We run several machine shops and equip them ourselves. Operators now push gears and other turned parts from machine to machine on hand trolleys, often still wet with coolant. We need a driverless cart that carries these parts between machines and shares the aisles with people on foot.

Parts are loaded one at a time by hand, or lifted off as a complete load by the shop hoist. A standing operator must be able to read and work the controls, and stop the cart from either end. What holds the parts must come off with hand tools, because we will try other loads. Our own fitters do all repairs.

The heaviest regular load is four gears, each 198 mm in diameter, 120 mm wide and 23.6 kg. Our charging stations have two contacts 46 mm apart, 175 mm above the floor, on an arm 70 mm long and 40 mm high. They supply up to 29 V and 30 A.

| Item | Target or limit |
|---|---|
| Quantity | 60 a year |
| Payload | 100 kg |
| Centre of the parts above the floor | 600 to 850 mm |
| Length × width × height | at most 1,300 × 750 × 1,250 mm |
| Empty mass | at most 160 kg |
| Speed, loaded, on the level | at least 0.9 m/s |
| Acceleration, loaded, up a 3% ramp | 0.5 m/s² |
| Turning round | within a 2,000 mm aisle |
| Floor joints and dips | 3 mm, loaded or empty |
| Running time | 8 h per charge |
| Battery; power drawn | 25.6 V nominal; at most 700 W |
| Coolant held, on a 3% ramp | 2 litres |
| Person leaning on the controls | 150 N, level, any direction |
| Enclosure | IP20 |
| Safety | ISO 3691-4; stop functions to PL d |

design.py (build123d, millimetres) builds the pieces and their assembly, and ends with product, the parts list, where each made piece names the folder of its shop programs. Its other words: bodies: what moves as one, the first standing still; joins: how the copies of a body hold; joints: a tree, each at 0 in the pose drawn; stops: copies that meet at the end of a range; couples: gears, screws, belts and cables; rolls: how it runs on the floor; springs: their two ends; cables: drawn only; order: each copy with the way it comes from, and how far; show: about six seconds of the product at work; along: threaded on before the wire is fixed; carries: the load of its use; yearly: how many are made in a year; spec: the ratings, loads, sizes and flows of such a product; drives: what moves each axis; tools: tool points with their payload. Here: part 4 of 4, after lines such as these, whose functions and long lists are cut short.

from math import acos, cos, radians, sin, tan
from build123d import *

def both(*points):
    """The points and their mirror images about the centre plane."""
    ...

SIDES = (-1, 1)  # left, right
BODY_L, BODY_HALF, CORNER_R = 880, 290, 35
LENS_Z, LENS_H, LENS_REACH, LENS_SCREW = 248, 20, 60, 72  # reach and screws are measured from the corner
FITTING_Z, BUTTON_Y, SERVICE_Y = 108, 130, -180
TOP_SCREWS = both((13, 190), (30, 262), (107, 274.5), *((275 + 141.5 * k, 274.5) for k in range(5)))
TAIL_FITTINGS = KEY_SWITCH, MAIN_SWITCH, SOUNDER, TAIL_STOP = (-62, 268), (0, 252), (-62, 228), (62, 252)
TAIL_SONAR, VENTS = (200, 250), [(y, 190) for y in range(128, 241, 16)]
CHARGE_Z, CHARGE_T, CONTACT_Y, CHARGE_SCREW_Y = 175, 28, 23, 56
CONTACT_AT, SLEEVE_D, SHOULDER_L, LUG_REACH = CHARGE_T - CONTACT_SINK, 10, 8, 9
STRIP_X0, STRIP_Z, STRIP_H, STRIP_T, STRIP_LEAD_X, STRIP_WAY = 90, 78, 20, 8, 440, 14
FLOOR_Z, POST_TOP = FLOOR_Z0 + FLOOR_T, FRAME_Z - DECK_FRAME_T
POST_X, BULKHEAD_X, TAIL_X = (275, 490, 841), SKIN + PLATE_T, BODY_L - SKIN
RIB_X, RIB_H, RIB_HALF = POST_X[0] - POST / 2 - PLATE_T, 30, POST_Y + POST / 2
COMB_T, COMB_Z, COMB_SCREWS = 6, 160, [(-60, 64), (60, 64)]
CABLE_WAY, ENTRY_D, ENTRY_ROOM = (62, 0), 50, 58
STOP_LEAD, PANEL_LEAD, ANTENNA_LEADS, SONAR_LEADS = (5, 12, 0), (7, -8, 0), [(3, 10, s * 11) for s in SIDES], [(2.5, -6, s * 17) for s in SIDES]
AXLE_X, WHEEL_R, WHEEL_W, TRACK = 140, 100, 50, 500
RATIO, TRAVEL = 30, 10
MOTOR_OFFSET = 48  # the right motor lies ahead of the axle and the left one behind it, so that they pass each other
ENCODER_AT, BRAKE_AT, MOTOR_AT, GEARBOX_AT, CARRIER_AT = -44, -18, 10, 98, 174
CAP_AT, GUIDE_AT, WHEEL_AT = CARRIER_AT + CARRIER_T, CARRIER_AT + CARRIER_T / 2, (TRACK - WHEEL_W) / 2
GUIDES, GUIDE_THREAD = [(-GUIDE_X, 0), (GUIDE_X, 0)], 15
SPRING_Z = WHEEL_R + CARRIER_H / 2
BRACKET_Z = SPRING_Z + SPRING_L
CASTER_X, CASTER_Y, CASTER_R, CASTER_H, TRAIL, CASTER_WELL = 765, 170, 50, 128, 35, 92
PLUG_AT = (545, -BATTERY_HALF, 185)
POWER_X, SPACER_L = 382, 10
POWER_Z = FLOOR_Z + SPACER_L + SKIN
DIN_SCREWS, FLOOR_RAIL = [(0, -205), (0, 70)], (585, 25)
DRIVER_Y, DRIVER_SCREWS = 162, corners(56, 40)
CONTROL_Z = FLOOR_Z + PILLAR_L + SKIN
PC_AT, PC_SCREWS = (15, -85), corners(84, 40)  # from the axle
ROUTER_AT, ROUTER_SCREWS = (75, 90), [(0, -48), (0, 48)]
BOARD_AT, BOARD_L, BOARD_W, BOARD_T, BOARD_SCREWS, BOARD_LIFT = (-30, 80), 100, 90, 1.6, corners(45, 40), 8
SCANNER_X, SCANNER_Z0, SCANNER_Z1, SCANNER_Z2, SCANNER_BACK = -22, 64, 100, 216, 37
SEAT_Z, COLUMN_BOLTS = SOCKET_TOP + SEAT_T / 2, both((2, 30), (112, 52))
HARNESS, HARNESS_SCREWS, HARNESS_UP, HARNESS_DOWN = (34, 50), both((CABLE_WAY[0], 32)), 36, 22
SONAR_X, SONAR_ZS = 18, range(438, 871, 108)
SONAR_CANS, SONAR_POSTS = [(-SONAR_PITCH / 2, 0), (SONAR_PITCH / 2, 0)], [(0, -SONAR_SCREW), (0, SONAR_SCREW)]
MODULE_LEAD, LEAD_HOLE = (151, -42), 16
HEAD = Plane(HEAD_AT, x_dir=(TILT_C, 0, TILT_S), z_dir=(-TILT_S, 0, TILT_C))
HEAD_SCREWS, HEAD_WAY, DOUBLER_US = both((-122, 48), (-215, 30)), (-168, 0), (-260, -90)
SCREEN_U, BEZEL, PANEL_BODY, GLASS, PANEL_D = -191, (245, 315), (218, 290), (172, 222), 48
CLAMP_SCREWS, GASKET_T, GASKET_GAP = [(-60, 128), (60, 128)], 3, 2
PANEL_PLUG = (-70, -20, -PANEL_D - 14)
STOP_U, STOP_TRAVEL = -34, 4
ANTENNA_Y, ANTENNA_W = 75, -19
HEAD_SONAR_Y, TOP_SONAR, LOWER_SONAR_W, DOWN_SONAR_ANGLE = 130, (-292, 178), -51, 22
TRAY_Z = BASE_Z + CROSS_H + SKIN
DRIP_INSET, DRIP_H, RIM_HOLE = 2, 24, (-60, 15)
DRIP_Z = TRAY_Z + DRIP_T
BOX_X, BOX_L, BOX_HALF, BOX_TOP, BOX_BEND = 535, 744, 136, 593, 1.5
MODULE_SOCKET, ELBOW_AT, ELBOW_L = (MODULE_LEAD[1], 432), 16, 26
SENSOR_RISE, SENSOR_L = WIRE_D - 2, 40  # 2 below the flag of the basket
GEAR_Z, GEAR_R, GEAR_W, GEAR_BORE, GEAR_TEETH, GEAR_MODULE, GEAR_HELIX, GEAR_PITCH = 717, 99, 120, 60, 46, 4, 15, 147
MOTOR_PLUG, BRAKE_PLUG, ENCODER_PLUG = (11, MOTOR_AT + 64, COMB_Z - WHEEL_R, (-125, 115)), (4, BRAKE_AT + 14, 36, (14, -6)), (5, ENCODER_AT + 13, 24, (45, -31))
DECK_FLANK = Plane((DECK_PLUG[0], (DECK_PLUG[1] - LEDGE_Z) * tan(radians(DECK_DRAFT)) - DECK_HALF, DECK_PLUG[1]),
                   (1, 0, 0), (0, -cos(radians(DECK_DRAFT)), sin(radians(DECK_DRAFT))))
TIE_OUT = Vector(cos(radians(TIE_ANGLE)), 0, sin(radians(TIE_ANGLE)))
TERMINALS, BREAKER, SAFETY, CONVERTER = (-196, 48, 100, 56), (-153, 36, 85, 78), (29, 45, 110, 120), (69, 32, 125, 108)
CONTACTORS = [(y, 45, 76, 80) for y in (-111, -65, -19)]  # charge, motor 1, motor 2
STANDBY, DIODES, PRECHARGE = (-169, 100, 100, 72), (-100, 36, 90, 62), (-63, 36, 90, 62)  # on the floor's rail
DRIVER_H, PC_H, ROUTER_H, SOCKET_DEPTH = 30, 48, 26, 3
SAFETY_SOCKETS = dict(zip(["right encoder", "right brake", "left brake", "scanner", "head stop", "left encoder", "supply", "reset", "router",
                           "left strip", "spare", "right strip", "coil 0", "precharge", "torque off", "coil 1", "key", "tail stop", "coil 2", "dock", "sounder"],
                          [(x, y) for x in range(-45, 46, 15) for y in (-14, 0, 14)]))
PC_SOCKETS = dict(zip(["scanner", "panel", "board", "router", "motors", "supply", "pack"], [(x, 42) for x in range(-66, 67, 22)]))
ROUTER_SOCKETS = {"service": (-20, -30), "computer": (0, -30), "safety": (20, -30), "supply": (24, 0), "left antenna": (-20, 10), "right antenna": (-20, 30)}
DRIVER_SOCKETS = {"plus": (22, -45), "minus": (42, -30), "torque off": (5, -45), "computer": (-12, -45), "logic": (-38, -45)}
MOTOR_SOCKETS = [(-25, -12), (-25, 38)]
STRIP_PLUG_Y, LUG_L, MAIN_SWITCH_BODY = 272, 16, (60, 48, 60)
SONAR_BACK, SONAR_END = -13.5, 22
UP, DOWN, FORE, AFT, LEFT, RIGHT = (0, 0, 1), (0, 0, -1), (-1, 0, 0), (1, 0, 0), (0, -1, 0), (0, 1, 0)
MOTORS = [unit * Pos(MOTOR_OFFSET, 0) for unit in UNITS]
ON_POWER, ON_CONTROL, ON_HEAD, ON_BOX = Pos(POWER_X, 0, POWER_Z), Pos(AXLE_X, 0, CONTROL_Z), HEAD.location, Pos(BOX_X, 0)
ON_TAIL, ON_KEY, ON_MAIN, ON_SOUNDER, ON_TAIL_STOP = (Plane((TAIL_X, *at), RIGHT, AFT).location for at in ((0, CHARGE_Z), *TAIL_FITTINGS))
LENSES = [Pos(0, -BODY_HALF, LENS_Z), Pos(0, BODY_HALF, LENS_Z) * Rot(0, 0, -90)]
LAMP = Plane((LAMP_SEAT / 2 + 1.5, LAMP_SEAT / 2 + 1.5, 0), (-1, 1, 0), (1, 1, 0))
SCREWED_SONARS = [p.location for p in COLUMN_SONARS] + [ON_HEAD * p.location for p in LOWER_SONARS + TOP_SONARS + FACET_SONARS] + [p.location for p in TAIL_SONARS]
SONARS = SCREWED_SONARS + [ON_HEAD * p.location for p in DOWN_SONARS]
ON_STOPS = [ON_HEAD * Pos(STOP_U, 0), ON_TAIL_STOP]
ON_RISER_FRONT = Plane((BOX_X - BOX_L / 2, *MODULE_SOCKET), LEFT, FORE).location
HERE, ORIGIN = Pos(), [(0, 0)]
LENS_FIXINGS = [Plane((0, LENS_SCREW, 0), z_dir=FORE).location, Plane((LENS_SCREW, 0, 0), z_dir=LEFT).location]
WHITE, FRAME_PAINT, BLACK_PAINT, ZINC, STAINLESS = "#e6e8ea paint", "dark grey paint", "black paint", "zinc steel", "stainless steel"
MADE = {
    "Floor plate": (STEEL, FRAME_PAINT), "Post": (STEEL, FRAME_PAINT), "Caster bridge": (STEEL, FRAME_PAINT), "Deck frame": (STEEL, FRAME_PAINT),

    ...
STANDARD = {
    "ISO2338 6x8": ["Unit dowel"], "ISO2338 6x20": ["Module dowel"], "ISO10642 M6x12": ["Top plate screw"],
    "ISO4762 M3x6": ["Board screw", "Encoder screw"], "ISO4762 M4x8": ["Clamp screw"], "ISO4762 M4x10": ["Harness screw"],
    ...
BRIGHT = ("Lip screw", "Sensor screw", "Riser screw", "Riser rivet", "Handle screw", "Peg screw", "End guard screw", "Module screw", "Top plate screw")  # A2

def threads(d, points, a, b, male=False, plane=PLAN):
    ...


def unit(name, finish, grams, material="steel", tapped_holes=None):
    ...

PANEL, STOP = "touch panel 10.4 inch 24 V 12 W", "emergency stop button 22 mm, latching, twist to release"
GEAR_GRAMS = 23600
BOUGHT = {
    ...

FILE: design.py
    "Deck plug": unit("blanking plug for a 10 hole in 3 mm sheet", "#e6e8ea plastic", 2, "PA6"),
    "Standby battery": unit("standby battery 24 V 0.8 Ah, sealed lead, with charger, fuse and rail clip", "grey plastic", 850, "PA6"),
    "Diode module": unit("diode module 2 x 10 A, fused, with voltage relay on one input and rail clip", "grey plastic", 130, "PA6"),
    "Precharge module": unit("precharge module 24 V, relay and 10 ohm 25 W resistor, with rail clip", "grey plastic", 110, "PA6"),
    "Screen gasket": unit("foam gasket 3 mm for the touch panel, self-adhesive", "black rubber", 8, "foam"),
    "DIN rail": unit("mounting rail EN 60715, 35 x 7.5", ZINC, 110),
    "Breaker": unit("circuit breaker 32 A DC, with rail clip", "light grey plastic", 230, "PA6"),
    "Contactor": unit("contactor 40 A DC, coil 24 V with diode, mirror contact, with rail clip", "dark grey plastic", 340, "PA6"),
    "Safety controller": unit("safety controller 24 V 4 W, PL d, speed monitor for two encoders, 2 A outputs, with rail clip", "yellow plastic", 300, "PC"),
    "Converter": unit("DC-DC converter 18 to 34 V in, 24 V 5 A out, with rail clip", "aluminium", 510, "aluminium"),
    "Fuse terminals": unit("terminal block 41 A with eight blade fuses 2 to 7.5 A, with rail clip", "grey plastic", 170, "PA6"),
    "Motor controller": unit("brushless motor controller, two channels, 24 V, 2 x 30 A, separate logic supply, CAN, safe torque off", "blue paint", 450, "aluminium"),
    "Computer": unit("fanless computer 24 V 25 W with gyroscope, CAN, RS-485 and Ethernet", "dark grey paint", 950, "aluminium"),
    "Router": unit("dual-band wireless router 24 V 5 W", "aluminium", 240, "aluminium"),
    "Battery": unit("LiFePO4 battery pack 25.6 V 66 Ah with protection board (BMS), thermistor and 60 A fuse", "dark blue paint", 16000),
    "Battery plug": unit("two-pole battery plug 50 A with four signal contacts, keyed", "blue plastic", 45, "PC"),
    "Switch strip": unit("safety switch strip 20 x 8, closes at 25 N and 1 mm, self-adhesive, 8k2 end resistor, M8 plug", "black rubber", 190, "rubber"),
    "Hood grommet": unit("cable grommet for a 16 hole in 6 mm plate", "black rubber", 2, "rubber"),
    "Deck grommet": unit("cable grommet for a 16 hole in 3 mm sheet", "black rubber", 2, "rubber"),
    "Corner lamp": unit("LED module 24 V 1 W, self-adhesive", "white plastic", 6, "PC"),
    "Push button": unit("push button 22 mm, 24 V, IP65", "dark grey paint", 40, "stainless steel", threads(22, ORIGIN, 0, -18, True)),
    "Service socket": unit("RJ45 panel socket 22 mm with square front", "black plastic", 20, "PA6", threads(22, ORIGIN, 0, -18, True)),
    "Panel nut": unit("panel nut M22x1", "black plastic", 3, "PA6", threads(22, ORIGIN, 0, 4)),
    "Ultrasonic sensor": unit("ultrasonic ranging module 5 V 0.1 W, I2C bus in and out", "aluminium", 12, "aluminium", threads(2.5, SONAR_POSTS, 0, -8)),
    "Antenna": unit("stub antenna 2.4 and 5 GHz, bulkhead mount", "black plastic", 12, "ABS", threads(6, ORIGIN, 0, -12, True)),
    "Touch panel": unit(PANEL, "#2a2624 paint", 1900, "aluminium", threads(4, both(*CLAMP_SCREWS), -PANEL_D, 10 - PANEL_D)),
    "Screen glass": unit(PANEL, "#0a0a0c plastic", 190, "PC"),
    "Stop collar": unit(STOP, "yellow plastic", 20, "PA6", threads(22, ORIGIN, 0, -9, True)), "Stop button": unit(STOP, "#c8101c plastic", 20, "PA6"),
    "Stop contacts": unit("contact block, two positive-opening contacts 24 V 3 A, with mounting clip", "black plastic", 30, "PA6"),
    "Basket sensor": unit("inductive sensor M12x1, 24 V, 4 mm range on all metals", "chrome", 25, "brass", threads(12, ORIGIN, SENSOR_RISE, -SENSOR_L, True)),
    "Module socket": unit("M12 panel socket, 4 poles, keyed", "black plastic", 12, "PA6", threads(12, ORIGIN, 0, -14, True)),
    "Module plug": unit("M12 angled plug, 4 poles, keyed", "yellow plastic", 15, "PA6"),
    "Sensor nut": unit("lock nut M12x1", "chrome", 4, "brass", threads(12, ORIGIN, 0, 4)),
    "Gear": unit("helical gear, module 4, 46 teeth: the load", "steel", GEAR_GRAMS),
}


def some(name, *numbers):
    return [f"{name}-{k}" for k in numbers]


def first(name, count, skip=0):
    return some(name, *range(skip + 1, skip + count + 1))


def share(name, count, k):
    """The k-th lot of count copies: 0 is the left side, 1 the right."""
    return first(name, count, k * count)


def one(*names, number=1):
    return [f"{name}-{number}" for name in names]


def joined(copies, to, how):
    return [[copy, other, how] for copy in copies for other in ([to] if isinstance(to, str) else to)]


def paired(copies, others, how):
    return [[a, b, how] for a, b in zip(copies, others)]


def put(copies, way=None, travel=40, **more):
    return {"put": copies, **({"from": tuple(way), "travel": travel} if way else {}), **more}


def along(copies, *moves):
    return {"put": copies, "path": [tuple(m) for m in moves]}


def group(name, *steps):
    return {"group": name, "steps": list(steps)}


def axis_of(place):
    return Plane(place).z_dir


HANDS = ("left", "right")
HEAD_UP, HEAD_DOWN, SLOPE = HEAD.z_dir, -HEAD.z_dir, HEAD.x_dir
CONTACTOR_COPIES = first("Contactor", 3)
ON_RAIL = one("End clamp", "Fuse terminals", "Breaker") + CONTACTOR_COPIES + one("Safety controller", "Converter") + ["End clamp-2"]
ON_LOW_RAIL = ["End clamp-3", *one("Standby battery", "Diode module", "Precharge module"), "End clamp-4"]
ALL_POSTS = first("Post", 4) + first("Door post", 4)
BODIES, JOINTS, STOPS, COUPLES, SPRINGS, DRIVES = {"frame": one("Floor plate")}, [], [], [], [], []
JOINS = [
    # MIG welds of the frame
    *joined(ALL_POSTS + one("Bulkhead", "Tail plate"), one("Floor plate", "Deck frame"), "weld"),
    *joined(some("Post", 3, 4) + some("Door post", 3, 4) + one("Splash wall", "Tail plate"), "Caster bridge-1", "weld"), ["Splash wall-1", "Floor plate-1", "weld"],
    *joined(first("Post", 2), "Bulkhead-1", "weld"), *joined(first("Door post", 2) + one("Floor plate"), "Floor rib-1", "weld"),
    *joined(first("Wall lug", 2), "Deck frame-1", "weld"),
    # TIG welds of wheel arches, nose, door lugs, socket, column, head, module base, drip tray and cradle, dressed flush outside
    *paired(first("Wheel arch", 2), first("Spring bracket", 2), "weld"), ["Socket lid-1", "Column socket-1", "weld"],
    ["Chin-1", "Nose-1", "weld"], *paired(first("Door lug", 2), one("Left wall", "Right wall"), "weld"),
    *joined(one("Head flange", "Column foot") + first("Column tie", 2), "Column shell-1", "weld"),
    *joined(first("Head cheek", 2), one("Head shell", "Head doubler"), "weld"),
    ["Head doubler-1", "Head shell-1", "weld"],
    *joined(first("Base rim", 2) + first("Handle pad", 2), "Base plate-1", "weld"), ["Base rim-1", "Base rim-2", "weld"],
    *paired(first("Handle pad", 2), first("Base rim", 2), "weld"),
    *joined(first("Drip rim", 2), "Drip floor-1", "weld"), ["Drip rim-1", "Drip rim-2", "weld"],  # all round, and tight
    *joined(first("Cradle rail", 2), first("Cradle end", 2) + first("Cross wire", 4, 1), "weld"), *joined(some("Cross wire", 3, 4), "Sensor flag-1", "weld"),
    *paired(first("Cradle end", 2), some("Cross wire", 1, 6), "weld"),
    # Resistance welds of the basket
    *joined(first("Cross wire", 6), one("Basket ring") + first("Long wire", 4), "weld"), *joined(first("Long wire", 4), "Basket ring-1", "weld"),
    *joined(first("Basket strut", 6) + first("Basket post", 4) + first("Basket loop", 2), first("Basket ring", 2), "weld"),
    # Dowels, and self-clinching nuts, studs and standoffs
    *joined(first("Unit dowel", 4) + first("Unit nut", 8), "Floor plate-1", "press"),
    *joined(first("Module dowel", 2) + first("Deck standoff", 4), "Top plate-1", "press"),
    *joined(first("Power plate nut", 6), "Power plate-1", "press"), *joined(first("Control plate nut", 6) + first("Board standoff", 4), "Control plate-1", "press"),
    *paired(first("Door nut", 4), first("Door lug", 2) + first("Battery stop", 2), "press"), *joined(first("Nose stud", 4), "Nose-1", "press"),
    *joined(first("Screen plate nut", 8), "Screen plate-1", "press"), *joined(first("Riser nut", 4), "Riser back-1", "press"),
    *joined(share("Lens insert", 2, 0), "Corner lens-1", "press"), *joined(share("Lens insert", 2, 1), "Corner lens-2", "press"),  # melted in
    *paired(first("Corner lamp", 2), first("Corner lens", 2), "glue"), *joined(some("Ultrasonic sensor", 19, 20), "Head shell-1", "glue"),
    ["Screen glass-1", "Touch panel-1", "glue"], ["Screen gasket-1", "Screen plate-1", "glue"],
    *joined(one("Left bumper", "Flank backing", "Tail backing"), "Left bumper rail-1", "glue"), *joined(one("Flank backing", "Tail backing"), "Switch strip-1", "glue"),
    *joined(["Right bumper-1", "Flank backing-2", "Tail backing-2"], "Right bumper rail-1", "glue"), *joined(["Flank backing-2", "Tail backing-2"], "Switch strip-2", "glue"),
    ["Deck seal-1", "Deck cover-1", "glue"], *paired(first("Cradle liner", 2), first("Cradle rail", 2), "glue"),
    *joined(ON_RAIL, "DIN rail-1", "clamp"), *joined(ON_LOW_RAIL, "DIN rail-2", "clamp"),
    ["Hood grommet-1", "Top plate-1", "snap"], *joined(one("Deck grommet", "Deck plug"), "Deck cover-1", "snap"),
    *paired(first("Cable entry", 2), one("Column socket", "Head flange"), "snap"),
    ["Battery plug-1", "Battery-1", "press"],  # held by its sprung contacts
    ["Module plug-1", "Module socket-1", "press"],  # held by its coupling nut
    ["Harness plug-1", "Harness socket-1", "press"],  # held by its latch
    *paired(first("Stop contacts", 2) + one("Main switch contacts"), first("Stop collar", 2) + one("Main switch"), "clamp"),  # latched on by their clips
    *joined(first("Cross wire", 6), "Riser lid-1", "rests"), *joined(first("Gear", 4), first("Cradle liner", 2), "rests"),
]
ORDER = [put(one("Floor plate")), put(first("Unit nut", 8), DOWN, 15), put(ALL_POSTS, UP),
         put(one("Bulkhead", "Floor rib", "Splash wall", "Tail plate"), UP, 260), put(one("Caster bridge"), UP, 180), put(one("Deck frame"), UP),
         put(["Wall lug-1"], LEFT), put(["Wall lug-2"], RIGHT), put(first("Unit dowel", 4), UP, 15), put(one("Ballast bar"), UP, 260), put(first("Ballast screw", 2), DOWN),
         put(one("Cable comb"), FORE), put(first("Comb screw", 2), FORE), put(first("Pillar", 4), UP, 15), put(first("Pillar screw", 4), DOWN)]

for k, (s, hand) in enumerate(zip(SIDES, HANDS)):
    n, out, inward = k + 1, (0, s, 0), (0, -s, 0)
    carrier, wheel, rotor, fork, roller = (f"{hand} {body}" for body in ("carrier", "wheel", "rotor", "caster fork", "caster wheel"))
    bushes = share("Guide bush", 2, k), share("Guide bush", 2, k + 2)
    BODIES[carrier] = [*one("Wheel carrier", "Bearing cap", "Gearbox case", "Motor stator", "Brake body", "Encoder case", number=n),
                       *bushes[0], *bushes[1], *share("Bearing outer ring", 2, k),
                       *share("Cap screw", 4, k), *share("Gearbox screw", 4, k), *share("Motor screw", 4, k), *share("Brake screw", 2, k), *share("Encoder screw", 2, k)]
    BODIES[wheel] = one("Axle", "Stub key", "Wheel key", "Wheel hub", "Tread", "Wheel washer",
                        "Wheel screw", "Gearbox output", number=n) + share("Bearing inner ring", 2, k)
    BODIES[rotor] = one("Motor rotor", "Gearbox input", "Brake disc", "Encoder disc", number=n)
    BODIES[fork], BODIES[roller] = [f"Caster fork-{n}"], [f"Caster wheel-{n}"]
    JOINTS += [
        # Drawn at mid-travel, as it stands loaded. Toward -10 the wheel follows a dip, or the unloaded body rises.
        {"name": f"{hand} suspension", "type": "slide", "on": "frame", "moves": carrier,
         "at": (AXLE_X, s * GUIDE_AT, WHEEL_R), "axis": UP, "range": [-TRAVEL, TRAVEL]},
        {"name": wheel, "type": "hinge", "on": carrier, "moves": wheel, "at": (AXLE_X, s * TRACK / 2, WHEEL_R), "axis": LEFT},
        {"name": rotor, "type": "hinge", "on": carrier, "moves": rotor, "at": (AXLE_X - s * MOTOR_OFFSET, s * GEARBOX_AT, WHEEL_R), "axis": LEFT},
        {"name": f"{hand} caster swivel", "type": "hinge", "on": "frame", "moves": fork, "at": (CASTER_X, s * CASTER_Y, CASTER_H - 15), "axis": UP},
        {"name": f"{hand} caster roll", "type": "hinge", "on": fork, "moves": roller, "at": (CASTER_X + TRAIL, s * CASTER_Y, CASTER_R), "axis": LEFT},
    ]
    STOPS += [{"joint": f"{hand} suspension", "at": at, "between": [f"Wheel carrier-{n}", stop]}
              for at, stop in ((TRAVEL, f"Buffer-{n}"), (-TRAVEL, f"Rebound ring-{2 * n}"))]
    COUPLES += [{"follows": rotor, "drive": wheel, "ratio": -RATIO, "between": one("Gearbox input", "Gearbox output", number=n), "unit": True}]
    DRIVES += [{"joint": wheel, "by": one("Motor stator", "Motor rotor", number=n), "rated": 21, "peak": 40, "speed": 600, "brake": True}]
    SPRINGS += [{"copy": copy, "from": [carrier, (AXLE_X + x, s * GUIDE_AT, SPRING_Z)], "to": ["frame", (AXLE_X + x, s * GUIDE_AT, BRACKET_Z)]}
                for copy, (x, _) in zip(share("Spring", 2, k), GUIDES)]
    JOINS += [*joined(share("Bearing inner ring", 2, k), f"Axle-{n}", "press"),
              [f"Tread-{n}", f"Wheel hub-{n}", "overmould"], *joined(share("Rebound ring", 2, k), f"Guide foot-{n}", "glue"),
              *joined(bushes[0] + bushes[1], f"Wheel carrier-{n}", "press"),
              *joined(one("Gearbox input", "Encoder disc", number=n), f"Motor rotor-{n}", "press"),  # each clamps the shaft with its own hub
              [f"Brake disc-{n}", f"Motor rotor-{n}", "glue"]]  # its hub is keyed and bonded; the lining slides on the hub
    ORDER += [
        group(f"{hand} axle", put([f"Axle-{n}"]), put(one("Bearing inner ring", "Bearing outer ring", number=2 * n - 1), inward, 45),
              put(one("Bearing inner ring", "Bearing outer ring", number=2 * n), out, 60), put([f"Stub key-{n}"], UP, 10)),
        group(f"{hand} motor", put(one("Motor stator", "Motor rotor", number=n)),
              put(one("Brake body", "Brake disc", number=n), inward, 50), put(share("Brake screw", 2, k), inward),
              put(one("Encoder case", "Encoder disc", number=n), inward), put(share("Encoder screw", 2, k), inward)),
        group(f"{hand} tyre", put([f"Wheel hub-{n}"]), put([f"Tread-{n}"], in_place="poured")),  # pressed and cured in its mould
        group(f"{hand} drive", put([f"Wheel carrier-{n}"]), put(bushes[0], DOWN), put(bushes[1], UP),
              put([f"@{hand} axle"], out, 80), put([f"Bearing cap-{n}"], out, 50), put(share("Cap screw", 4, k), out),  # pushed in up to the shoulder
              put(one("Gearbox case", "Gearbox input", "Gearbox output", number=n), inward), put(share("Gearbox screw", 4, k), inward, 90),
              put([f"@{hand} motor"], inward), put(share("Motor screw", 4, k), inward), put([f"Wheel key-{n}"], UP, 10), put([f"@{hand} tyre"], out, 50),
              put([f"Wheel washer-{n}"], out), put([f"Wheel screw-{n}"], out)),
        group(f"{hand} bracket", put([f"Spring bracket-{n}"]), put([f"Wheel arch-{n}"], out), put([f"Buffer-{n}"], DOWN, 150), put([f"Buffer screw-{n}"], UP)),
        group(f"{hand} unit", put([f"Guide foot-{n}"]), put(share("Guide shaft", 2, k), UP),
              put(share("Lower shaft screw", 2, k), DOWN), put(share("Rebound ring", 2, k), UP, 150),
              put([f"@{hand} drive"], UP, 200), put(share("Spring", 2, k), UP, 70), put([f"@{hand} bracket"], UP, 170), put(share("Upper shaft screw", 2, k), UP)),
        along([f"@{hand} unit"], (0, 0, 8), (0, s * 350, 0)), put(share("Washer", 4, k), UP), put(share("Unit screw", 4, k), UP),
        put(one("Caster plate", "Caster fork", "Caster wheel", number=n), DOWN, 100),
        *(along(some("Caster screw", 4 * k + j, 4 * k + j + 2), (0, 0, -20), (0, 20 * t, 0), (0, 0, -110)) for j, t in enumerate(SIDES, 1)),
    ]

for n, (name, place) in enumerate(zip(("stop button", "tail stop button"), ON_STOPS), 1):
    pair = one("Stop button", "Stop collar", number=n)
    BODIES[name] = pair[:1]
    JOINTS += [{"name": name, "type": "slide", "on": "frame", "moves": name,
                "at": tuple(place.position), "axis": tuple(-axis_of(place)), "range": [0, STOP_TRAVEL], "holds_by": pair}]
    STOPS += [{"joint": name, "at": at, "between": pair} for at in (0, STOP_TRAVEL)]


def sonar_steps(numbers, *beyond):
    """Each module goes into its holes from inside, and its two screws follow from outside."""
    way = axis_of(SONARS[numbers[0] - 1])
    screws = [f"Sensor screw-{2 * k - j}" for k in numbers if k <= len(SCREWED_SONARS) for j in (1, 0)]
    return [along(some("Ultrasonic sensor", *numbers), way * -5, *beyond)] + [put(screws, way, 12)] * bool(screws)


def wall_steps(k, hand, fittings):
    """A wall gets its lug, lamp and fittings on the bench, and slides onto the frame from its side."""
    out, inward, lens = (0, SIDES[k], 0), (0, -SIDES[k], 0), LENSES[k]
    front, side = (0, 1) if hand == "left" else (1, 0)
    plate = [put(one("Type plate"), out), put(first("Type plate rivet", 4), out)] * (hand == "left")
    return [group(f"{hand} lamp", put([f"Corner lens-{k + 1}"]), put([f"Corner lamp-{k + 1}"], axis_of(lens * LAMP.location)),
                  *(put([copy], axis_of(lens * fixing)) for copy, fixing in zip(share("Lens insert", 2, k), LENS_FIXINGS))),
            group(f"{hand} wall", put([f"{hand.title()} wall-1"]), put([f"Door lug-{k + 1}"], inward), put([f"Door nut-{k + 1}"], inward), *plate,
                  put([f"@{hand} lamp"], (1, -SIDES[k], 0)), put([share("Lens screw", 2, k)[front]], FORE), put([share("Lens screw", 2, k)[side]], out),
                  put(list(fittings), FORE), put(list(fittings.values()), AFT), *sonar_steps([17 + k], (-30, 0, 0))),
            put([f"@{hand} wall"], out, 300), put(some("Wall screw", k + 1), out), put(some("Wall screw", k + 3), FORE),
            put(share("Wall screw", 2, k + 2), AFT)]


def door_steps(k, hand):
    """Door, rail and bumper are one unit, which goes on last and slides into the frame on its pins."""
    n, out, inward = k + 1, (0, SIDES[k], 0), (0, -SIDES[k], 0)
    return [group(f"{hand} stop", put([f"Battery stop-{n}"]), put([f"Door nut-{n + 2}"], inward, 20)), put([f"@{hand} stop"], out, 110),
            put(some("Battery screw", n, n + 2), UP, 180),
            group(f"{hand} door", put([f"Side door-{n}"]), put([f"{hand.title()} bumper rail-1"], out, 300), put(share("Rail rivet", 6, k), out),
                  put(share("Door pin", 3, k), inward), put(share("Pin screw", 3, k), out), put(one("Flank backing", "Tail backing", number=n), out, 300),
                  put([f"Switch strip-{n}"], out, 330), put([f"{hand.title()} bumper-1"], out, 340)),
            put([f"@{hand} door"], out, 300), put(share("Door screw", 2, k), out), put([f"Bumper screw-{n}"], AFT)]


ORDER += [
    group("scanner", put(one("Scanner body", "Scanner optics")), put(one("Scanner bracket"), AFT), put(first("Scanner screw", 4), AFT)),
    put(["@scanner"], FORE, 90), put(first("Scanner foot screw", 4), FORE),
    put(["DIN rail-2"], UP, 260), put(some("Rail screw", 3, 4), UP), *(put([device], LEFT, 300) for device in ON_LOW_RAIL[::-1]),
    group("power plate", put(one("Power plate")), put(first("Power plate nut", 6), DOWN), put(one("DIN rail"), UP), put(first("Rail screw", 2), UP),
          *(put([device], LEFT, 340) for device in ON_RAIL[::-1]), put(one("Motor controller"), UP), put(first("Controller screw", 4), UP)),
    put(first("Spacer", 4), UP), along(["@power plate"], (0, 0, 12), (0, -540, 0)), put(first("Power plate screw", 4), UP),
    group("control plate", put(one("Control plate")), put(first("Control plate nut", 6) + first("Board standoff", 4), DOWN),
          put(one("Computer", "Router", "Interface board"), UP, 60), put(first("Computer screw", 6) + first("Board screw", 4), UP)),
    along(["@control plate"], (0, 0, 36), (0, -520, 0)), put(first("Control plate screw", 4), UP),
    group("contacts", put(one("Contact block")), put(first("Charge contact", 2), AFT), put(first("Contact sleeve", 2), FORE), put(first("Contact spacer", 2), FORE),
          put(first("Cable lug", 2), FORE), put(first("Contact washer", 2), FORE), put(first("Contact screw", 2), FORE, 60)),
    put(["@contacts"], AFT), put(first("Contact block screw", 2), AFT),
    put(one("Key switch", "Main switch", "Sounder"), AFT, 50), put(one("Stop collar", "Stop button", number=2), AFT),
    put(first("Panel nut", 4, 4), FORE), put(["Main switch contacts-1", "Stop contacts-2"], FORE),
    along(one("Battery tray"), (0, 0, 3), (0, -590, 0)),
    group("nose", put(one("Nose")), put(one("Chin"), DOWN), put(first("Nose stud", 4), FORE)), put(["@nose"], FORE, 130),
    *(along(share("Nose nut", 2, k), (12, 0, 0), (0, 140 * s, 0)) for k, s in enumerate(SIDES)),
    *wall_steps(0, "left", {"Push button-1": "Panel nut-1", "Service socket-1": "Panel nut-3"}), *wall_steps(1, "right", {"Push button-2": "Panel nut-2"}),
    put(one("Scanner guard"), FORE, 80), put(first("Guard screw", 2), FORE, 70),
    put(one("Battery"), LEFT, 520), put(one("Battery plug"), LEFT, 110), *door_steps(0, "left"), *door_steps(1, "right"),  # the pack goes in through its door
    group("top plate", put(one("Top plate")), put(first("Deck standoff", 4), DOWN), put(first("Module dowel", 2) + one("Hood grommet"), UP)),
    put(["@top plate"], UP), put(first("Top plate screw", len(TOP_SCREWS)), UP),
    group("socket", put(one("Column socket")), put(one("Socket lid"), UP)), put(["@socket"], UP), put(share("Washer", 4, 2), UP, 90), put(first("Socket screw", 4), UP, 90),
    along(["Cable entry-1"], (0, 0, 12), (-120, 0, 0)), put(one("Harness socket"), UP), put(first("Harness screw", 2), UP),
    group("deck cover", put(one("Deck cover")), put(one("Deck seal"), DOWN), put(one("Deck plug"), DECK_FLANK.z_dir)),
    put(["@deck cover"], UP, 90), put(first("Deck washer", 4) + one("Deck grommet"), UP), put(first("Deck screw", 4), UP),
    group("column", put(one("Column shell")), put(one("Column foot"), DOWN, 60), put(one("Head flange"), HEAD_UP), put(first("Column tie", 2), AFT, 100),
          put(["Cable entry-2"], HEAD_UP), *sonar_steps(range(1, 6), (170, 0, 0)), *sonar_steps(range(6, 11), (170, 0, 0))),
    # The column is bolted down and plugged in through its open back
    put(["@column"], UP, 60), put(first("Column foot screw", 4), UP), put(first("Column shim", 2), AFT, 150),
    put(share("Column screw", 3, 0), LEFT), put(share("Column screw", 3, 1), RIGHT), along(one("Harness plug"), (0, 0, 14), (120, 0, 0)),
    put(one("Column cover"), AFT, 100), put(first("Cover screw", 2), AFT), put(first("Cover screw", 2, 2), TIE_OUT),
    group("head tub", put(one("Head shell")), put(one("Head doubler"), HEAD_UP, 130), put(["Head cheek-1"], LEFT), put(["Head cheek-2"], RIGHT),
          *sonar_steps([19, 20], SLOPE * 30, HEAD_UP * 120), *sonar_steps([11, 12], HEAD_UP * 80),
          put(first("Antenna", 2), SLOPE), put(first("Antenna nut", 2), -SLOPE)),
    put(["@head tub"], HEAD_UP), put(first("Head screw", 4), HEAD_UP),
    group("screen plate", put(one("Screen plate")), put(share("Screen plate nut", 2, 0), RIGHT),
          put(share("Screen plate nut", 2, 1), LEFT), along(share("Screen plate nut", 4, 1), SLOPE * 5, HEAD_DOWN * 30),
          *sonar_steps([15, 16], HEAD_DOWN * 60), *sonar_steps([13, 14], HEAD_DOWN * 60), put(one("Screen gasket"), HEAD_UP),
          put(one("Touch panel", "Screen glass"), HEAD_UP, 80), put(first("Screen clamp", 2), HEAD_DOWN, 60), put(first("Clamp screw", 4), HEAD_DOWN),
          put(one("Stop collar", "Stop button"), HEAD_UP), put(some("Panel nut", 4), HEAD_DOWN), put(one("Stop contacts"), HEAD_DOWN)),
    put(["@screen plate"], HEAD_UP, 80), put(share("Cheek screw", 2, 0), LEFT), put(share("Cheek screw", 2, 1), RIGHT), put(first("Lip screw", 4), -SLOPE),
    group("drip tray", put(one("Drip floor")), put(["Drip rim-1"], UP), put(["Drip rim-2"], UP)),
    group("riser", put(one("Riser lid")), put(first("Peg", 4) + one("Basket sensor"), UP, 50),
          put(first("Peg screw", 4) + some("Sensor nut", 2), DOWN, 50), put(some("Sensor nut", 1), UP),
          put(one("Riser front"), FORE), put(one("Riser back"), AFT), put(first("Riser nut", 4), FORE), put(["Riser side-1"], LEFT), put(["Riser side-2"], RIGHT),
          put(share("Riser rivet", 5, 0), LEFT), put(share("Riser rivet", 5, 1), RIGHT),
          put(some("Riser rivet", 11, 12) + one("Module socket"), FORE), put(some("Sensor nut", 3), AFT),
          put(some("Riser rivet", 13, 14), AFT), put(one("End guard"), AFT), put(first("End guard screw", 4), AFT)),
    # The riser's flanges and the handles' feet are bedded in sealant, so that no coolant passes their screws
    group("module", put(one("Base plate")), put(first("Handle pad", 2), DOWN), put(["Base rim-1"], LEFT), put(["Base rim-2"], RIGHT),
          put(["@drip tray"], UP), put(first("Handle", 2), UP), put(first("Handle screw", 4), DOWN),
          put(first("Cross bar", 4), DOWN), put(["@riser"], UP), put(first("Riser screw", 8), UP)),
    put(first("Module rail", 2), UP), along(["@module"], (0, 0, 5), (800, 0, 0)), put(first("Sealing washer", 8), UP), put(first("Module screw", 8), UP, 90),
    along(one("Module plug"), (-9, 0, 0), (0, -150, 0)),
    group("cradle", put(["Cradle end-1"]), put(first("Cradle rail", 2), AFT), put(["Cradle end-2"], AFT)),
    group("basket", put(["Basket ring-1"]), put(first("Cross wire", 6), DOWN), put(first("Long wire", 4) + one("Sensor flag"), UP),
          put(["@cradle"], UP), put(first("Basket strut", 6) + first("Basket post", 4), UP),
          put(["Basket ring-2"], UP), put(first("Basket loop", 2), UP, 320), put(first("Cradle liner", 2), UP, 280)),
    along(["@basket"], (0, 0, 30), (780, 0, 0)), put(first("Gear", 4), UP, 300),
]


# ---------------------------------------------------------------- cables
def lead(d, finish, points, plug=None):
    """A cable along a row of corners, bent to 3.7 diameters. From a plug on a moving body, (body, place, way), it hangs in a free bow to the first point."""
    points, r = [Vector(*p) for p in points], 3.7 * d
    ways = [(b - a).normalized() for a, b in zip(points, points[1:])]
    through = [(points[0], ways[0])]
    for p, a, b in zip(points[1:], ways, ways[1:]):
        reach = max(r * tan(acos(min(a.dot(b), 1)) / 2), d)
        through += [(p - a * reach, a), (p + b * reach, b)]
    through.append((points[-1], ways[-1]))
    return {"d": d, "finish": f"{finish} rubber", "through": [plug] * bool(plug) + [["frame", tuple(p), tuple(way)] for p, way in through]}


def port(device, x, y=0):
    return (POWER_X + x, device[0] + y, POWER_Z + device[3])


def socket(on_device, at, height):
    return tuple((on_device * Pos(*at, height - SOCKET_DEPTH)).position)


def safety_port(name):
    return socket(ON_POWER * Pos(0, SAFETY[0]), SAFETY_SOCKETS[name], SAFETY[3])


def driver_port(at):
    return socket(ON_POWER * Pos(0, DRIVER_Y), DRIVER_SOCKETS.get(at, at), DRIVER_H)


def pc_port(name):
    return socket(ON_CONTROL * Pos(*PC_AT), PC_SOCKETS[name], PC_H)


def router_port(name):
    return socket(ON_CONTROL * Pos(*ROUTER_AT), ROUTER_SOCKETS[name], ROUTER_H)


# The board's plugs, on the board
BOARD_PLUGS = {"supply": (38, -22), "computer": (38, 2), "module": (38, 22), "start": (-42, -12), "tail sonar": (-42, 20),
               "left sonar": (-22, -37), "right sonar": (-22, 37), "left lamp": (2, -37), "right lamp": (2, 37)}


def board_port(name):
    x, y = BOARD_PLUGS[name]
    return (AXLE_X + BOARD_AT[0] + x, BOARD_AT[1] + y, CONTROL_Z + BOARD_LIFT + BOARD_T)


def down_to(end, z):
    return [(end[0], end[1], z), end]


def arch(d, finish, a, b, z):
    return lead(d, finish, [a, (a[0], a[1], z), *down_to(b, z)])


def in_head(u, y, w):
    return tuple(HEAD.from_local_coords((u, y, w)))


def sonar_port(number, end, beyond=0):
    return tuple((SONARS[number - 1] * Pos(end * (SONAR_END + beyond), 0, SONAR_BACK)).position)


def over_entry(bundled, w):
    _, u, y = bundled
    return in_head(HEAD_WAY[0] + u, y, w)


def at_harness(bundled, z):
    _, u, y = bundled
    return (CABLE_WAY[0] + u, y, z)


def base_lead(bundled, finish, end, z):
    """From the harness socket down through the lower cable entry."""
    return lead(bundled[0], finish, [at_harness(bundled, SEAT_Z - HARNESS_DOWN), at_harness(bundled, z), *down_to(end, z)])


def trunk(bundled, finish, start, end, z):
    """From the head through the upper cable entry and down the column to the harness plug; and on from its socket."""
    d, u, y = bundled
    down = [over_entry(bundled, -150), (20 + u, y, 560), at_harness(bundled, 435), at_harness(bundled, SEAT_Z + HARNESS_UP)]
    return [lead(d, finish, [*start, *down]), base_lead(bundled, finish, end, z)]


def low_lead(device, terminal, finish, x, z, *ends):
    """From a terminal in the front of a device on the floor's rail, forward under the bridge, and up to z."""
    y, low = FLOOR_RAIL[1] + device[0] + terminal * device[1] / 3, FLOOR_Z + device[3] - 9
    return lead(3, finish, [(FLOOR_RAIL[0] - device[2] / 2 + 4, y, low), (x, y, low), (x, y, z), *ends])


def tail_lead(d, finish, place, length, at, *ends):
    """From the back of a fitting in the tail plate, forward over the pack."""
    start = (place * Pos(*at, -length)).position
    return lead(d, finish, [start, (760, start.Y, start.Z), *ends])


# Supply rails
#   Battery rail, 25.6 V, 32 A, 6 mm2: pack with its fuse, plug, first pole of the main switch, breaker; then two contactors in series to the motor controller
#     (2 x 20 A peak; one 11 mm lead to each motor, 3 x 2.5 mm2 and five Hall wires). The precharge module bridges the second contactor for a second before that closes: 2.6 A.
#   Charge rail, 29 V, 30 A, 6 mm2: tail contacts, second pole of the main switch, charge contactor, breaker.
#     The contactor closes only once the diode module reports the dock's voltage, and opens when the current stops; undocked, the contacts are dead.
#   Control rail, 24 V, 5 A: converter, fed through the diode module by the pack or by the dock, so that the dock wakes a robot whose pack has cut out.
#     Fused again for computer with touch panel, router, interface board, the motor controller's logic with the Hall sensors, the standby battery's charger,
#     and the safety controller with scanner and encoders. No contactor breaks it.
#   Sensor rail, 5 V, 1 A: regulator on the interface board, for three ultrasonic buses: left and right with nine modules each, and the tail's two.
# Safety controller: inputs from both stop buttons, reset button, key switch, scanner, both switch strips, both encoders and the dock's voltage;
#   outputs to the three contactor coils, precharge, safe torque off, both brakes and the sounder; Ethernet to the router, with the wheels' counts.
# Interface board: inputs from start button, basket sensor and ultrasonic buses; outputs to the corner lamps; RS-485 to the computer.
# The pack reports to the computer over CAN. There is no fan.
PLUG_X, PLUG_Y, PLUG_Z, RISE_X = PLUG_AT[0], PLUG_AT[1] - 16, PLUG_AT[2], 831
TERMINAL_X, TERMINAL_Z, MAIN_D = TAIL_X - SHOULDER_L - LUG_L, CHARGE_Z + LUG_REACH, MAIN_SWITCH_BODY[2]
CHARGE, MOTOR_1, MOTOR_2 = CONTACTORS

ELBOW = tuple((ON_RISER_FRONT * Pos(0, -ELBOW_L, ELBOW_AT)).position)  # where the module's lead leaves its plug
CABLES = [
    # Battery rail
    tail_lead(6, "red", ON_MAIN, MAIN_D, (-12, -12), *down_to((PLUG_X + 10, PLUG_Y, PLUG_Z + 8), MAIN_SWITCH[1] - 12)),
    tail_lead(6, "red", ON_MAIN, MAIN_D, (-12, 12), *down_to(port(BREAKER, 33), MAIN_SWITCH[1] + 12)),
    lead(6, "black", [(PLUG_X - 18, PLUG_Y, PLUG_Z), (480, PLUG_Y, PLUG_Z), *down_to(port(TERMINALS, 42, -16), PLUG_Z)]),
    arch(6, "red", port(BREAKER, -26, 12), port(MOTOR_1, -25, -8), 178), arch(6, "red", port(MOTOR_1, 29, 10), port(MOTOR_2, -29, -10), 166),
    lead(6, "red", [port(MOTOR_2, 29, 10), (411, -9, 162), (456, -9, 162), (456, 117, 162), *down_to(driver_port("plus"), 162)]),
    lead(6, "black", [port(TERMINALS, 42, 16), (424, -180, 152), (472, -150, 152), (472, 110, 152), *down_to(driver_port("minus"), 152)]),
    low_lead(PRECHARGE, -1, "red", 462, 168, *down_to(port(MOTOR_1, 31, -2), 168)), low_lead(PRECHARGE, 0, "red", 462, 172, *down_to(port(MOTOR_2, 31, -2), 172)),
    # Charge rail
    lead(6, "red", [(TERMINAL_X, CONTACT_Y, TERMINAL_Z), (RISE_X, CONTACT_Y, TERMINAL_Z), (RISE_X, CONTACT_Y, MAIN_SWITCH[1] - MAIN_SWITCH_BODY[1] / 2)]),
    tail_lead(6, "red", ON_MAIN, MAIN_D, (12, 12), *down_to(port(CHARGE, 29), MAIN_SWITCH[1] + 12)), arch(6, "red", port(BREAKER, -33, -12), port(CHARGE, -33, 4), 166),
    lead(6, "black", [(TERMINAL_X, -CONTACT_Y, TERMINAL_Z), (RISE_X, -CONTACT_Y, TERMINAL_Z), (RISE_X, -150, TERMINAL_Z), (RISE_X, -150, 249), *down_to(port(TERMINALS, 42), 249)]),
    # Control rail
    arch(4, "red", port(BREAKER, -40, -4), port(TERMINALS, -44, 0), 186),
    low_lead(DIODES, -1, "red", 455, 176, *down_to(port(TERMINALS, 28, 16), 176)), low_lead(DIODES, 0, "red", 462, 182, *down_to(port(CHARGE, 31, 14), 182)),
    low_lead(DIODES, 1, "grey", 455, 190, (455, 69, 190), *down_to(port(CONVERTER, 50), 190)),
    arch(4, "grey", port(CONVERTER, -57), port(TERMINALS, -36, -16), 196), arch(4, "grey", port(TERMINALS, -16, 16), safety_port("supply"), 214),
    arch(4, "grey", port(TERMINALS, -30, 16), driver_port("logic"), 232), arch(5, "grey", port(TERMINALS, -16, -16), pc_port("supply"), 262),
    arch(4, "grey", port(TERMINALS, -16, 0), router_port("supply"), 240), arch(4, "grey", port(TERMINALS, -2, -16), board_port("supply"), 248),
    low_lead(STANDBY, -1, "black", 455, 136, (440, -204, 136), *down_to(port(TERMINALS, 28, -8), 136)),
    low_lead(STANDBY, 0, "blue", 448, 164, *down_to(port(TERMINALS, 14, -8), 164)),  # the charger's feed
    low_lead(STANDBY, 1, "red", 462, 146, *down_to(port(TERMINALS, 28, 6), 146)),
    # Key switch and safety circuit
    tail_lead(3, "grey", ON_KEY, 36, (-5, -3), *down_to((PLUG_X - 10, PLUG_Y, PLUG_Z + 8), KEY_SWITCH[1] - 3)),
    tail_lead(3, "grey", ON_KEY, 36, (4, 4), *down_to(safety_port("key"), KEY_SWITCH[1] + 4)),
    tail_lead(3, "grey", ON_KEY, 36, (-3, 5), *down_to(port(TERMINALS, 14, 8), KEY_SWITCH[1] + 5)),
    tail_lead(5, "yellow", ON_TAIL_STOP, 52, (0, 0), *down_to(safety_port("tail stop"), TAIL_STOP[1])),
    tail_lead(3, "grey", ON_SOUNDER, 36, (0, 0), *down_to(safety_port("sounder"), SOUNDER[1])),
    *(arch(3, "blue", safety_port(f"coil {k}"), port(c, x, y), z) for k, (c, x, y, z) in enumerate(zip(CONTACTORS, (24, 24, 35), (-14, -14, -14), (210, 204, 198)))),
    low_lead(PRECHARGE, 1, "blue", 462, 216, *down_to(safety_port("precharge"), 216)),
    lead(3, "blue", [(560, FLOOR_RAIL[1] + DIODES[0], FLOOR_Z + DIODES[3]), (560, FLOOR_RAIL[1] + DIODES[0], 120), (464, 29, 120), (464, 29, 200), *down_to(safety_port("dock"), 200)]),
    arch(5, "grey", safety_port("torque off"), driver_port("torque off"), 206), arch(6, "yellow", (16, -34, SCANNER_Z2), safety_port("scanner"), 274),
    *(lead(3, "grey", [(30, y, FITTING_Z), (43, y, FITTING_Z), (43, y, z), *down_to(end, z)])
      for y, end, z in ((-BUTTON_Y, board_port("start"), 250), (BUTTON_Y, safety_port("reset"), 286))),
    # Data
    arch(4, "violet", (PLUG_X, PLUG_Y, PLUG_Z + 8), pc_port("pack"), 256), arch(4, "green", safety_port("router"), router_port("safety"), 244),
    arch(4, "violet", pc_port("motors"), driver_port("computer"), 268), arch(4, "green", pc_port("router"), router_port("computer"), 260),
    arch(3, "violet", pc_port("board"), board_port("computer"), 255), arch(4, "green", (16, 20, SCANNER_Z2), pc_port("scanner"), 258),
    lead(4, "green", [(30, SERVICE_Y, FITTING_Z), (46, SERVICE_Y, FITTING_Z), (46, SERVICE_Y, 287), *down_to(router_port("service"), 287)]),
    lead(4, "black", [ELBOW, (*ELBOW[:2], DRIP_Z + DRIP_H), (*MODULE_LEAD, TRAY_Z), (*MODULE_LEAD, 266), *down_to(board_port("module"), 266)]),
    lead(4, "black", [(BOX_X, 0, BOX_TOP - SENSOR_L), (BOX_X, 0, MODULE_SOCKET[1]), (260, *MODULE_SOCKET), (BOX_X - BOX_L / 2 + 14, *MODULE_SOCKET)]),
    lead(2.5, "grey", [sonar_port(18, 1), sonar_port(18, 1, 14), (780, 230, TAIL_SONAR[1]), *down_to(board_port("tail sonar"), TAIL_SONAR[1])]),
    lead(2.5, "grey", [sonar_port(17, -1), sonar_port(17, -1, 14), (800, -140, 284), (800, 140, 284), sonar_port(18, -1, 14), sonar_port(18, -1)]),
    # The leads of the screen plate lie in loops, so that it can be held 120 mm off the tub while they are plugged
    *trunk(STOP_LEAD, "yellow", [in_head(u, y, w) for u, y, w in ((STOP_U, 0, -52), (STOP_U, 0, -88), (STOP_U, 130, -88), (-90, 130, -88), (-90, 0, -88))]
           + [over_entry(STOP_LEAD, -88)], safety_port("head stop"), 281),
    *trunk(PANEL_LEAD, "black", [in_head(u, y, PANEL_PLUG[2]) for u, y in ((SCREEN_U + PANEL_PLUG[0], PANEL_PLUG[1]), (SCREEN_U + PANEL_PLUG[0], -110), (-186, -110))]
           + [over_entry(PANEL_LEAD, PANEL_PLUG[2])], pc_port("panel"), 268),
]
for k, (s, hand) in enumerate(zip(SIDES, HANDS)):
    column, lower, top, facet, down = range(5 * k + 1, 5 * k + 6), 11 + k, 13 + k, 15 + k, 19 + k
    for (d, at, high, seats), finish, way, ends in (
            (MOTOR_PLUG, "orange", (0, s, 0), [[(300, -125, COMB_Z), (300, 95, COMB_Z)], [(285, 115, COMB_Z)]][k] + down_to(driver_port(MOTOR_SOCKETS[k]), COMB_Z)),
            (BRAKE_PLUG, "grey", UP, [(278, BRAKE_PLUG[3][k], z) for z in (COMB_Z, 202)] + down_to(safety_port(f"{hand} brake"), 202)),
            (ENCODER_PLUG, "black", UP, [(278, ENCODER_PLUG[3][k], z) for z in (COMB_Z, 222)] + down_to(safety_port(f"{hand} encoder"), 222))):
        plug = [f"{hand} carrier", tuple((MOTORS[k] * Pos(0, high, at)).position), way]
        CABLES += [lead(d, finish, [(RIB_X - COMB_T, seats[k], COMB_Z), *ends], plug)]
    CABLES += [
        # The strip's lead is long enough to draw the door off its pins and reach the plug
        lead(4, "yellow", [(STRIP_LEAD_X, s * STRIP_PLUG_Y, STRIP_Z), (STRIP_LEAD_X, s * 248, STRIP_Z), (320, s * 248, STRIP_Z),
                           (320, s * 248, 226), *down_to(safety_port(f"{hand} strip"), 226)]),
        lead(3, "grey", [(24.2, s * (BODY_HALF - 24.2), LENS_Z), (70, s * (BODY_HALF - 70), LENS_Z), *down_to(board_port(f"{hand} lamp"), LENS_Z)]),
        *trunk(ANTENNA_LEADS[k], "black", [in_head(-12, s * ANTENNA_Y, ANTENNA_W), in_head(-55, s * ANTENNA_Y, ANTENNA_W),
                                           in_head(-55, s * ANTENNA_Y, -75), over_entry(ANTENNA_LEADS[k], -75)], router_port(f"{hand} antenna"), 277),
        # The ultrasonic bus runs from module to module, up the column and round the head
        base_lead(SONAR_LEADS[k], "grey", board_port(f"{hand} sonar"), 262),
        lead(2.5, "grey", [sonar_port(column[0], -1), sonar_port(column[0], -1, 12), (SONAR_X, s * 32, 404), (SONAR_X, s * 32, 432),
                           at_harness(SONAR_LEADS[k], 432), at_harness(SONAR_LEADS[k], SEAT_Z + HARNESS_UP)]),
        *(lead(2.5, "grey", [sonar_port(a, 1), sonar_port(a + 1, -1)]) for a in column[:-1]),
        lead(2.5, "grey", [sonar_port(column[-1], 1), sonar_port(column[-1], 1, 13), over_entry(SONAR_LEADS[k], -140),
                           over_entry(SONAR_LEADS[k], -100), sonar_port(down, -1, 22), sonar_port(down, -1)]),
        lead(2.5, "grey", [sonar_port(down, 1), sonar_port(down, 1, 12), sonar_port(lower, 1, 12), sonar_port(lower, 1)]),
        lead(2.5, "grey", [sonar_port(lower, -1), sonar_port(lower, -1, 14), in_head(-215, s * 94, -92), in_head(-215, s * 66, -92),
                           in_head(-322, s * 66, -62), sonar_port(facet, -1, 42), sonar_port(facet, -1)]),
        lead(2.5, "grey", [sonar_port(facet, 1), sonar_port(facet, 1, 26), in_head(-300, s * TOP_SONAR[1], -40),
                           in_head(-252, s * TOP_SONAR[1], -40), sonar_port(top, 1, 18), sonar_port(top, 1)]),
    ]

product = {
    "name": "UNITR parts transport robot",
    "yearly": 60,
    "pieces": {**{name: {"folder": name.lower().replace(" ", "_"), "material": material, "finish": finish} for name, (material, finish) in MADE.items()},
               **{name: {"bought": size, **({"finish": STAINLESS} if name in BRIGHT else {})} for size, names in STANDARD.items() for name in names}, **BOUGHT},
    "bodies": BODIES, "joins": JOINS, "joints": JOINTS, "stops": STOPS, "couples": COUPLES, "springs": SPRINGS, "drives": DRIVES,
    "rolls": {"along": FORE, "wheels": [["left wheel", "Tread-1"], ["right wheel", "Tread-2"],
                                        ["left caster roll", "Caster wheel-1"], ["right caster roll", "Caster wheel-2"]]},
    "tools": [{"on": "Riser lid-1", "at": (BOX_X, 0, GEAR_Z), "payload_kg": 100}],
    "carries": [{"on": first("Cradle rail", 2), "newtons": 1000}],
    "cables": CABLES,
    "order": ORDER,
    "show": [{"move": {"roll": 700}, "seconds": 2.5},
             {"move": {"left suspension": 6, "right suspension": 6}, "seconds": 0.4}, {"move": {"left suspension": 0, "right suspension": 0}, "seconds": 0.4},
             {"move": {"left caster swivel": 180, "right caster swivel": -180}, "seconds": 0.8}, {"move": {"roll": 400}, "seconds": 2, "steady": True},
             {"move": {"stop button": STOP_TRAVEL}, "seconds": 0.3}],
    "spec": {"grams": 153000 + 4 * GEAR_GRAMS, "size": [1155, 670, 1135], "volts": 25.6, "watts": 700, "ip": 20, "run_hours": 8},
}
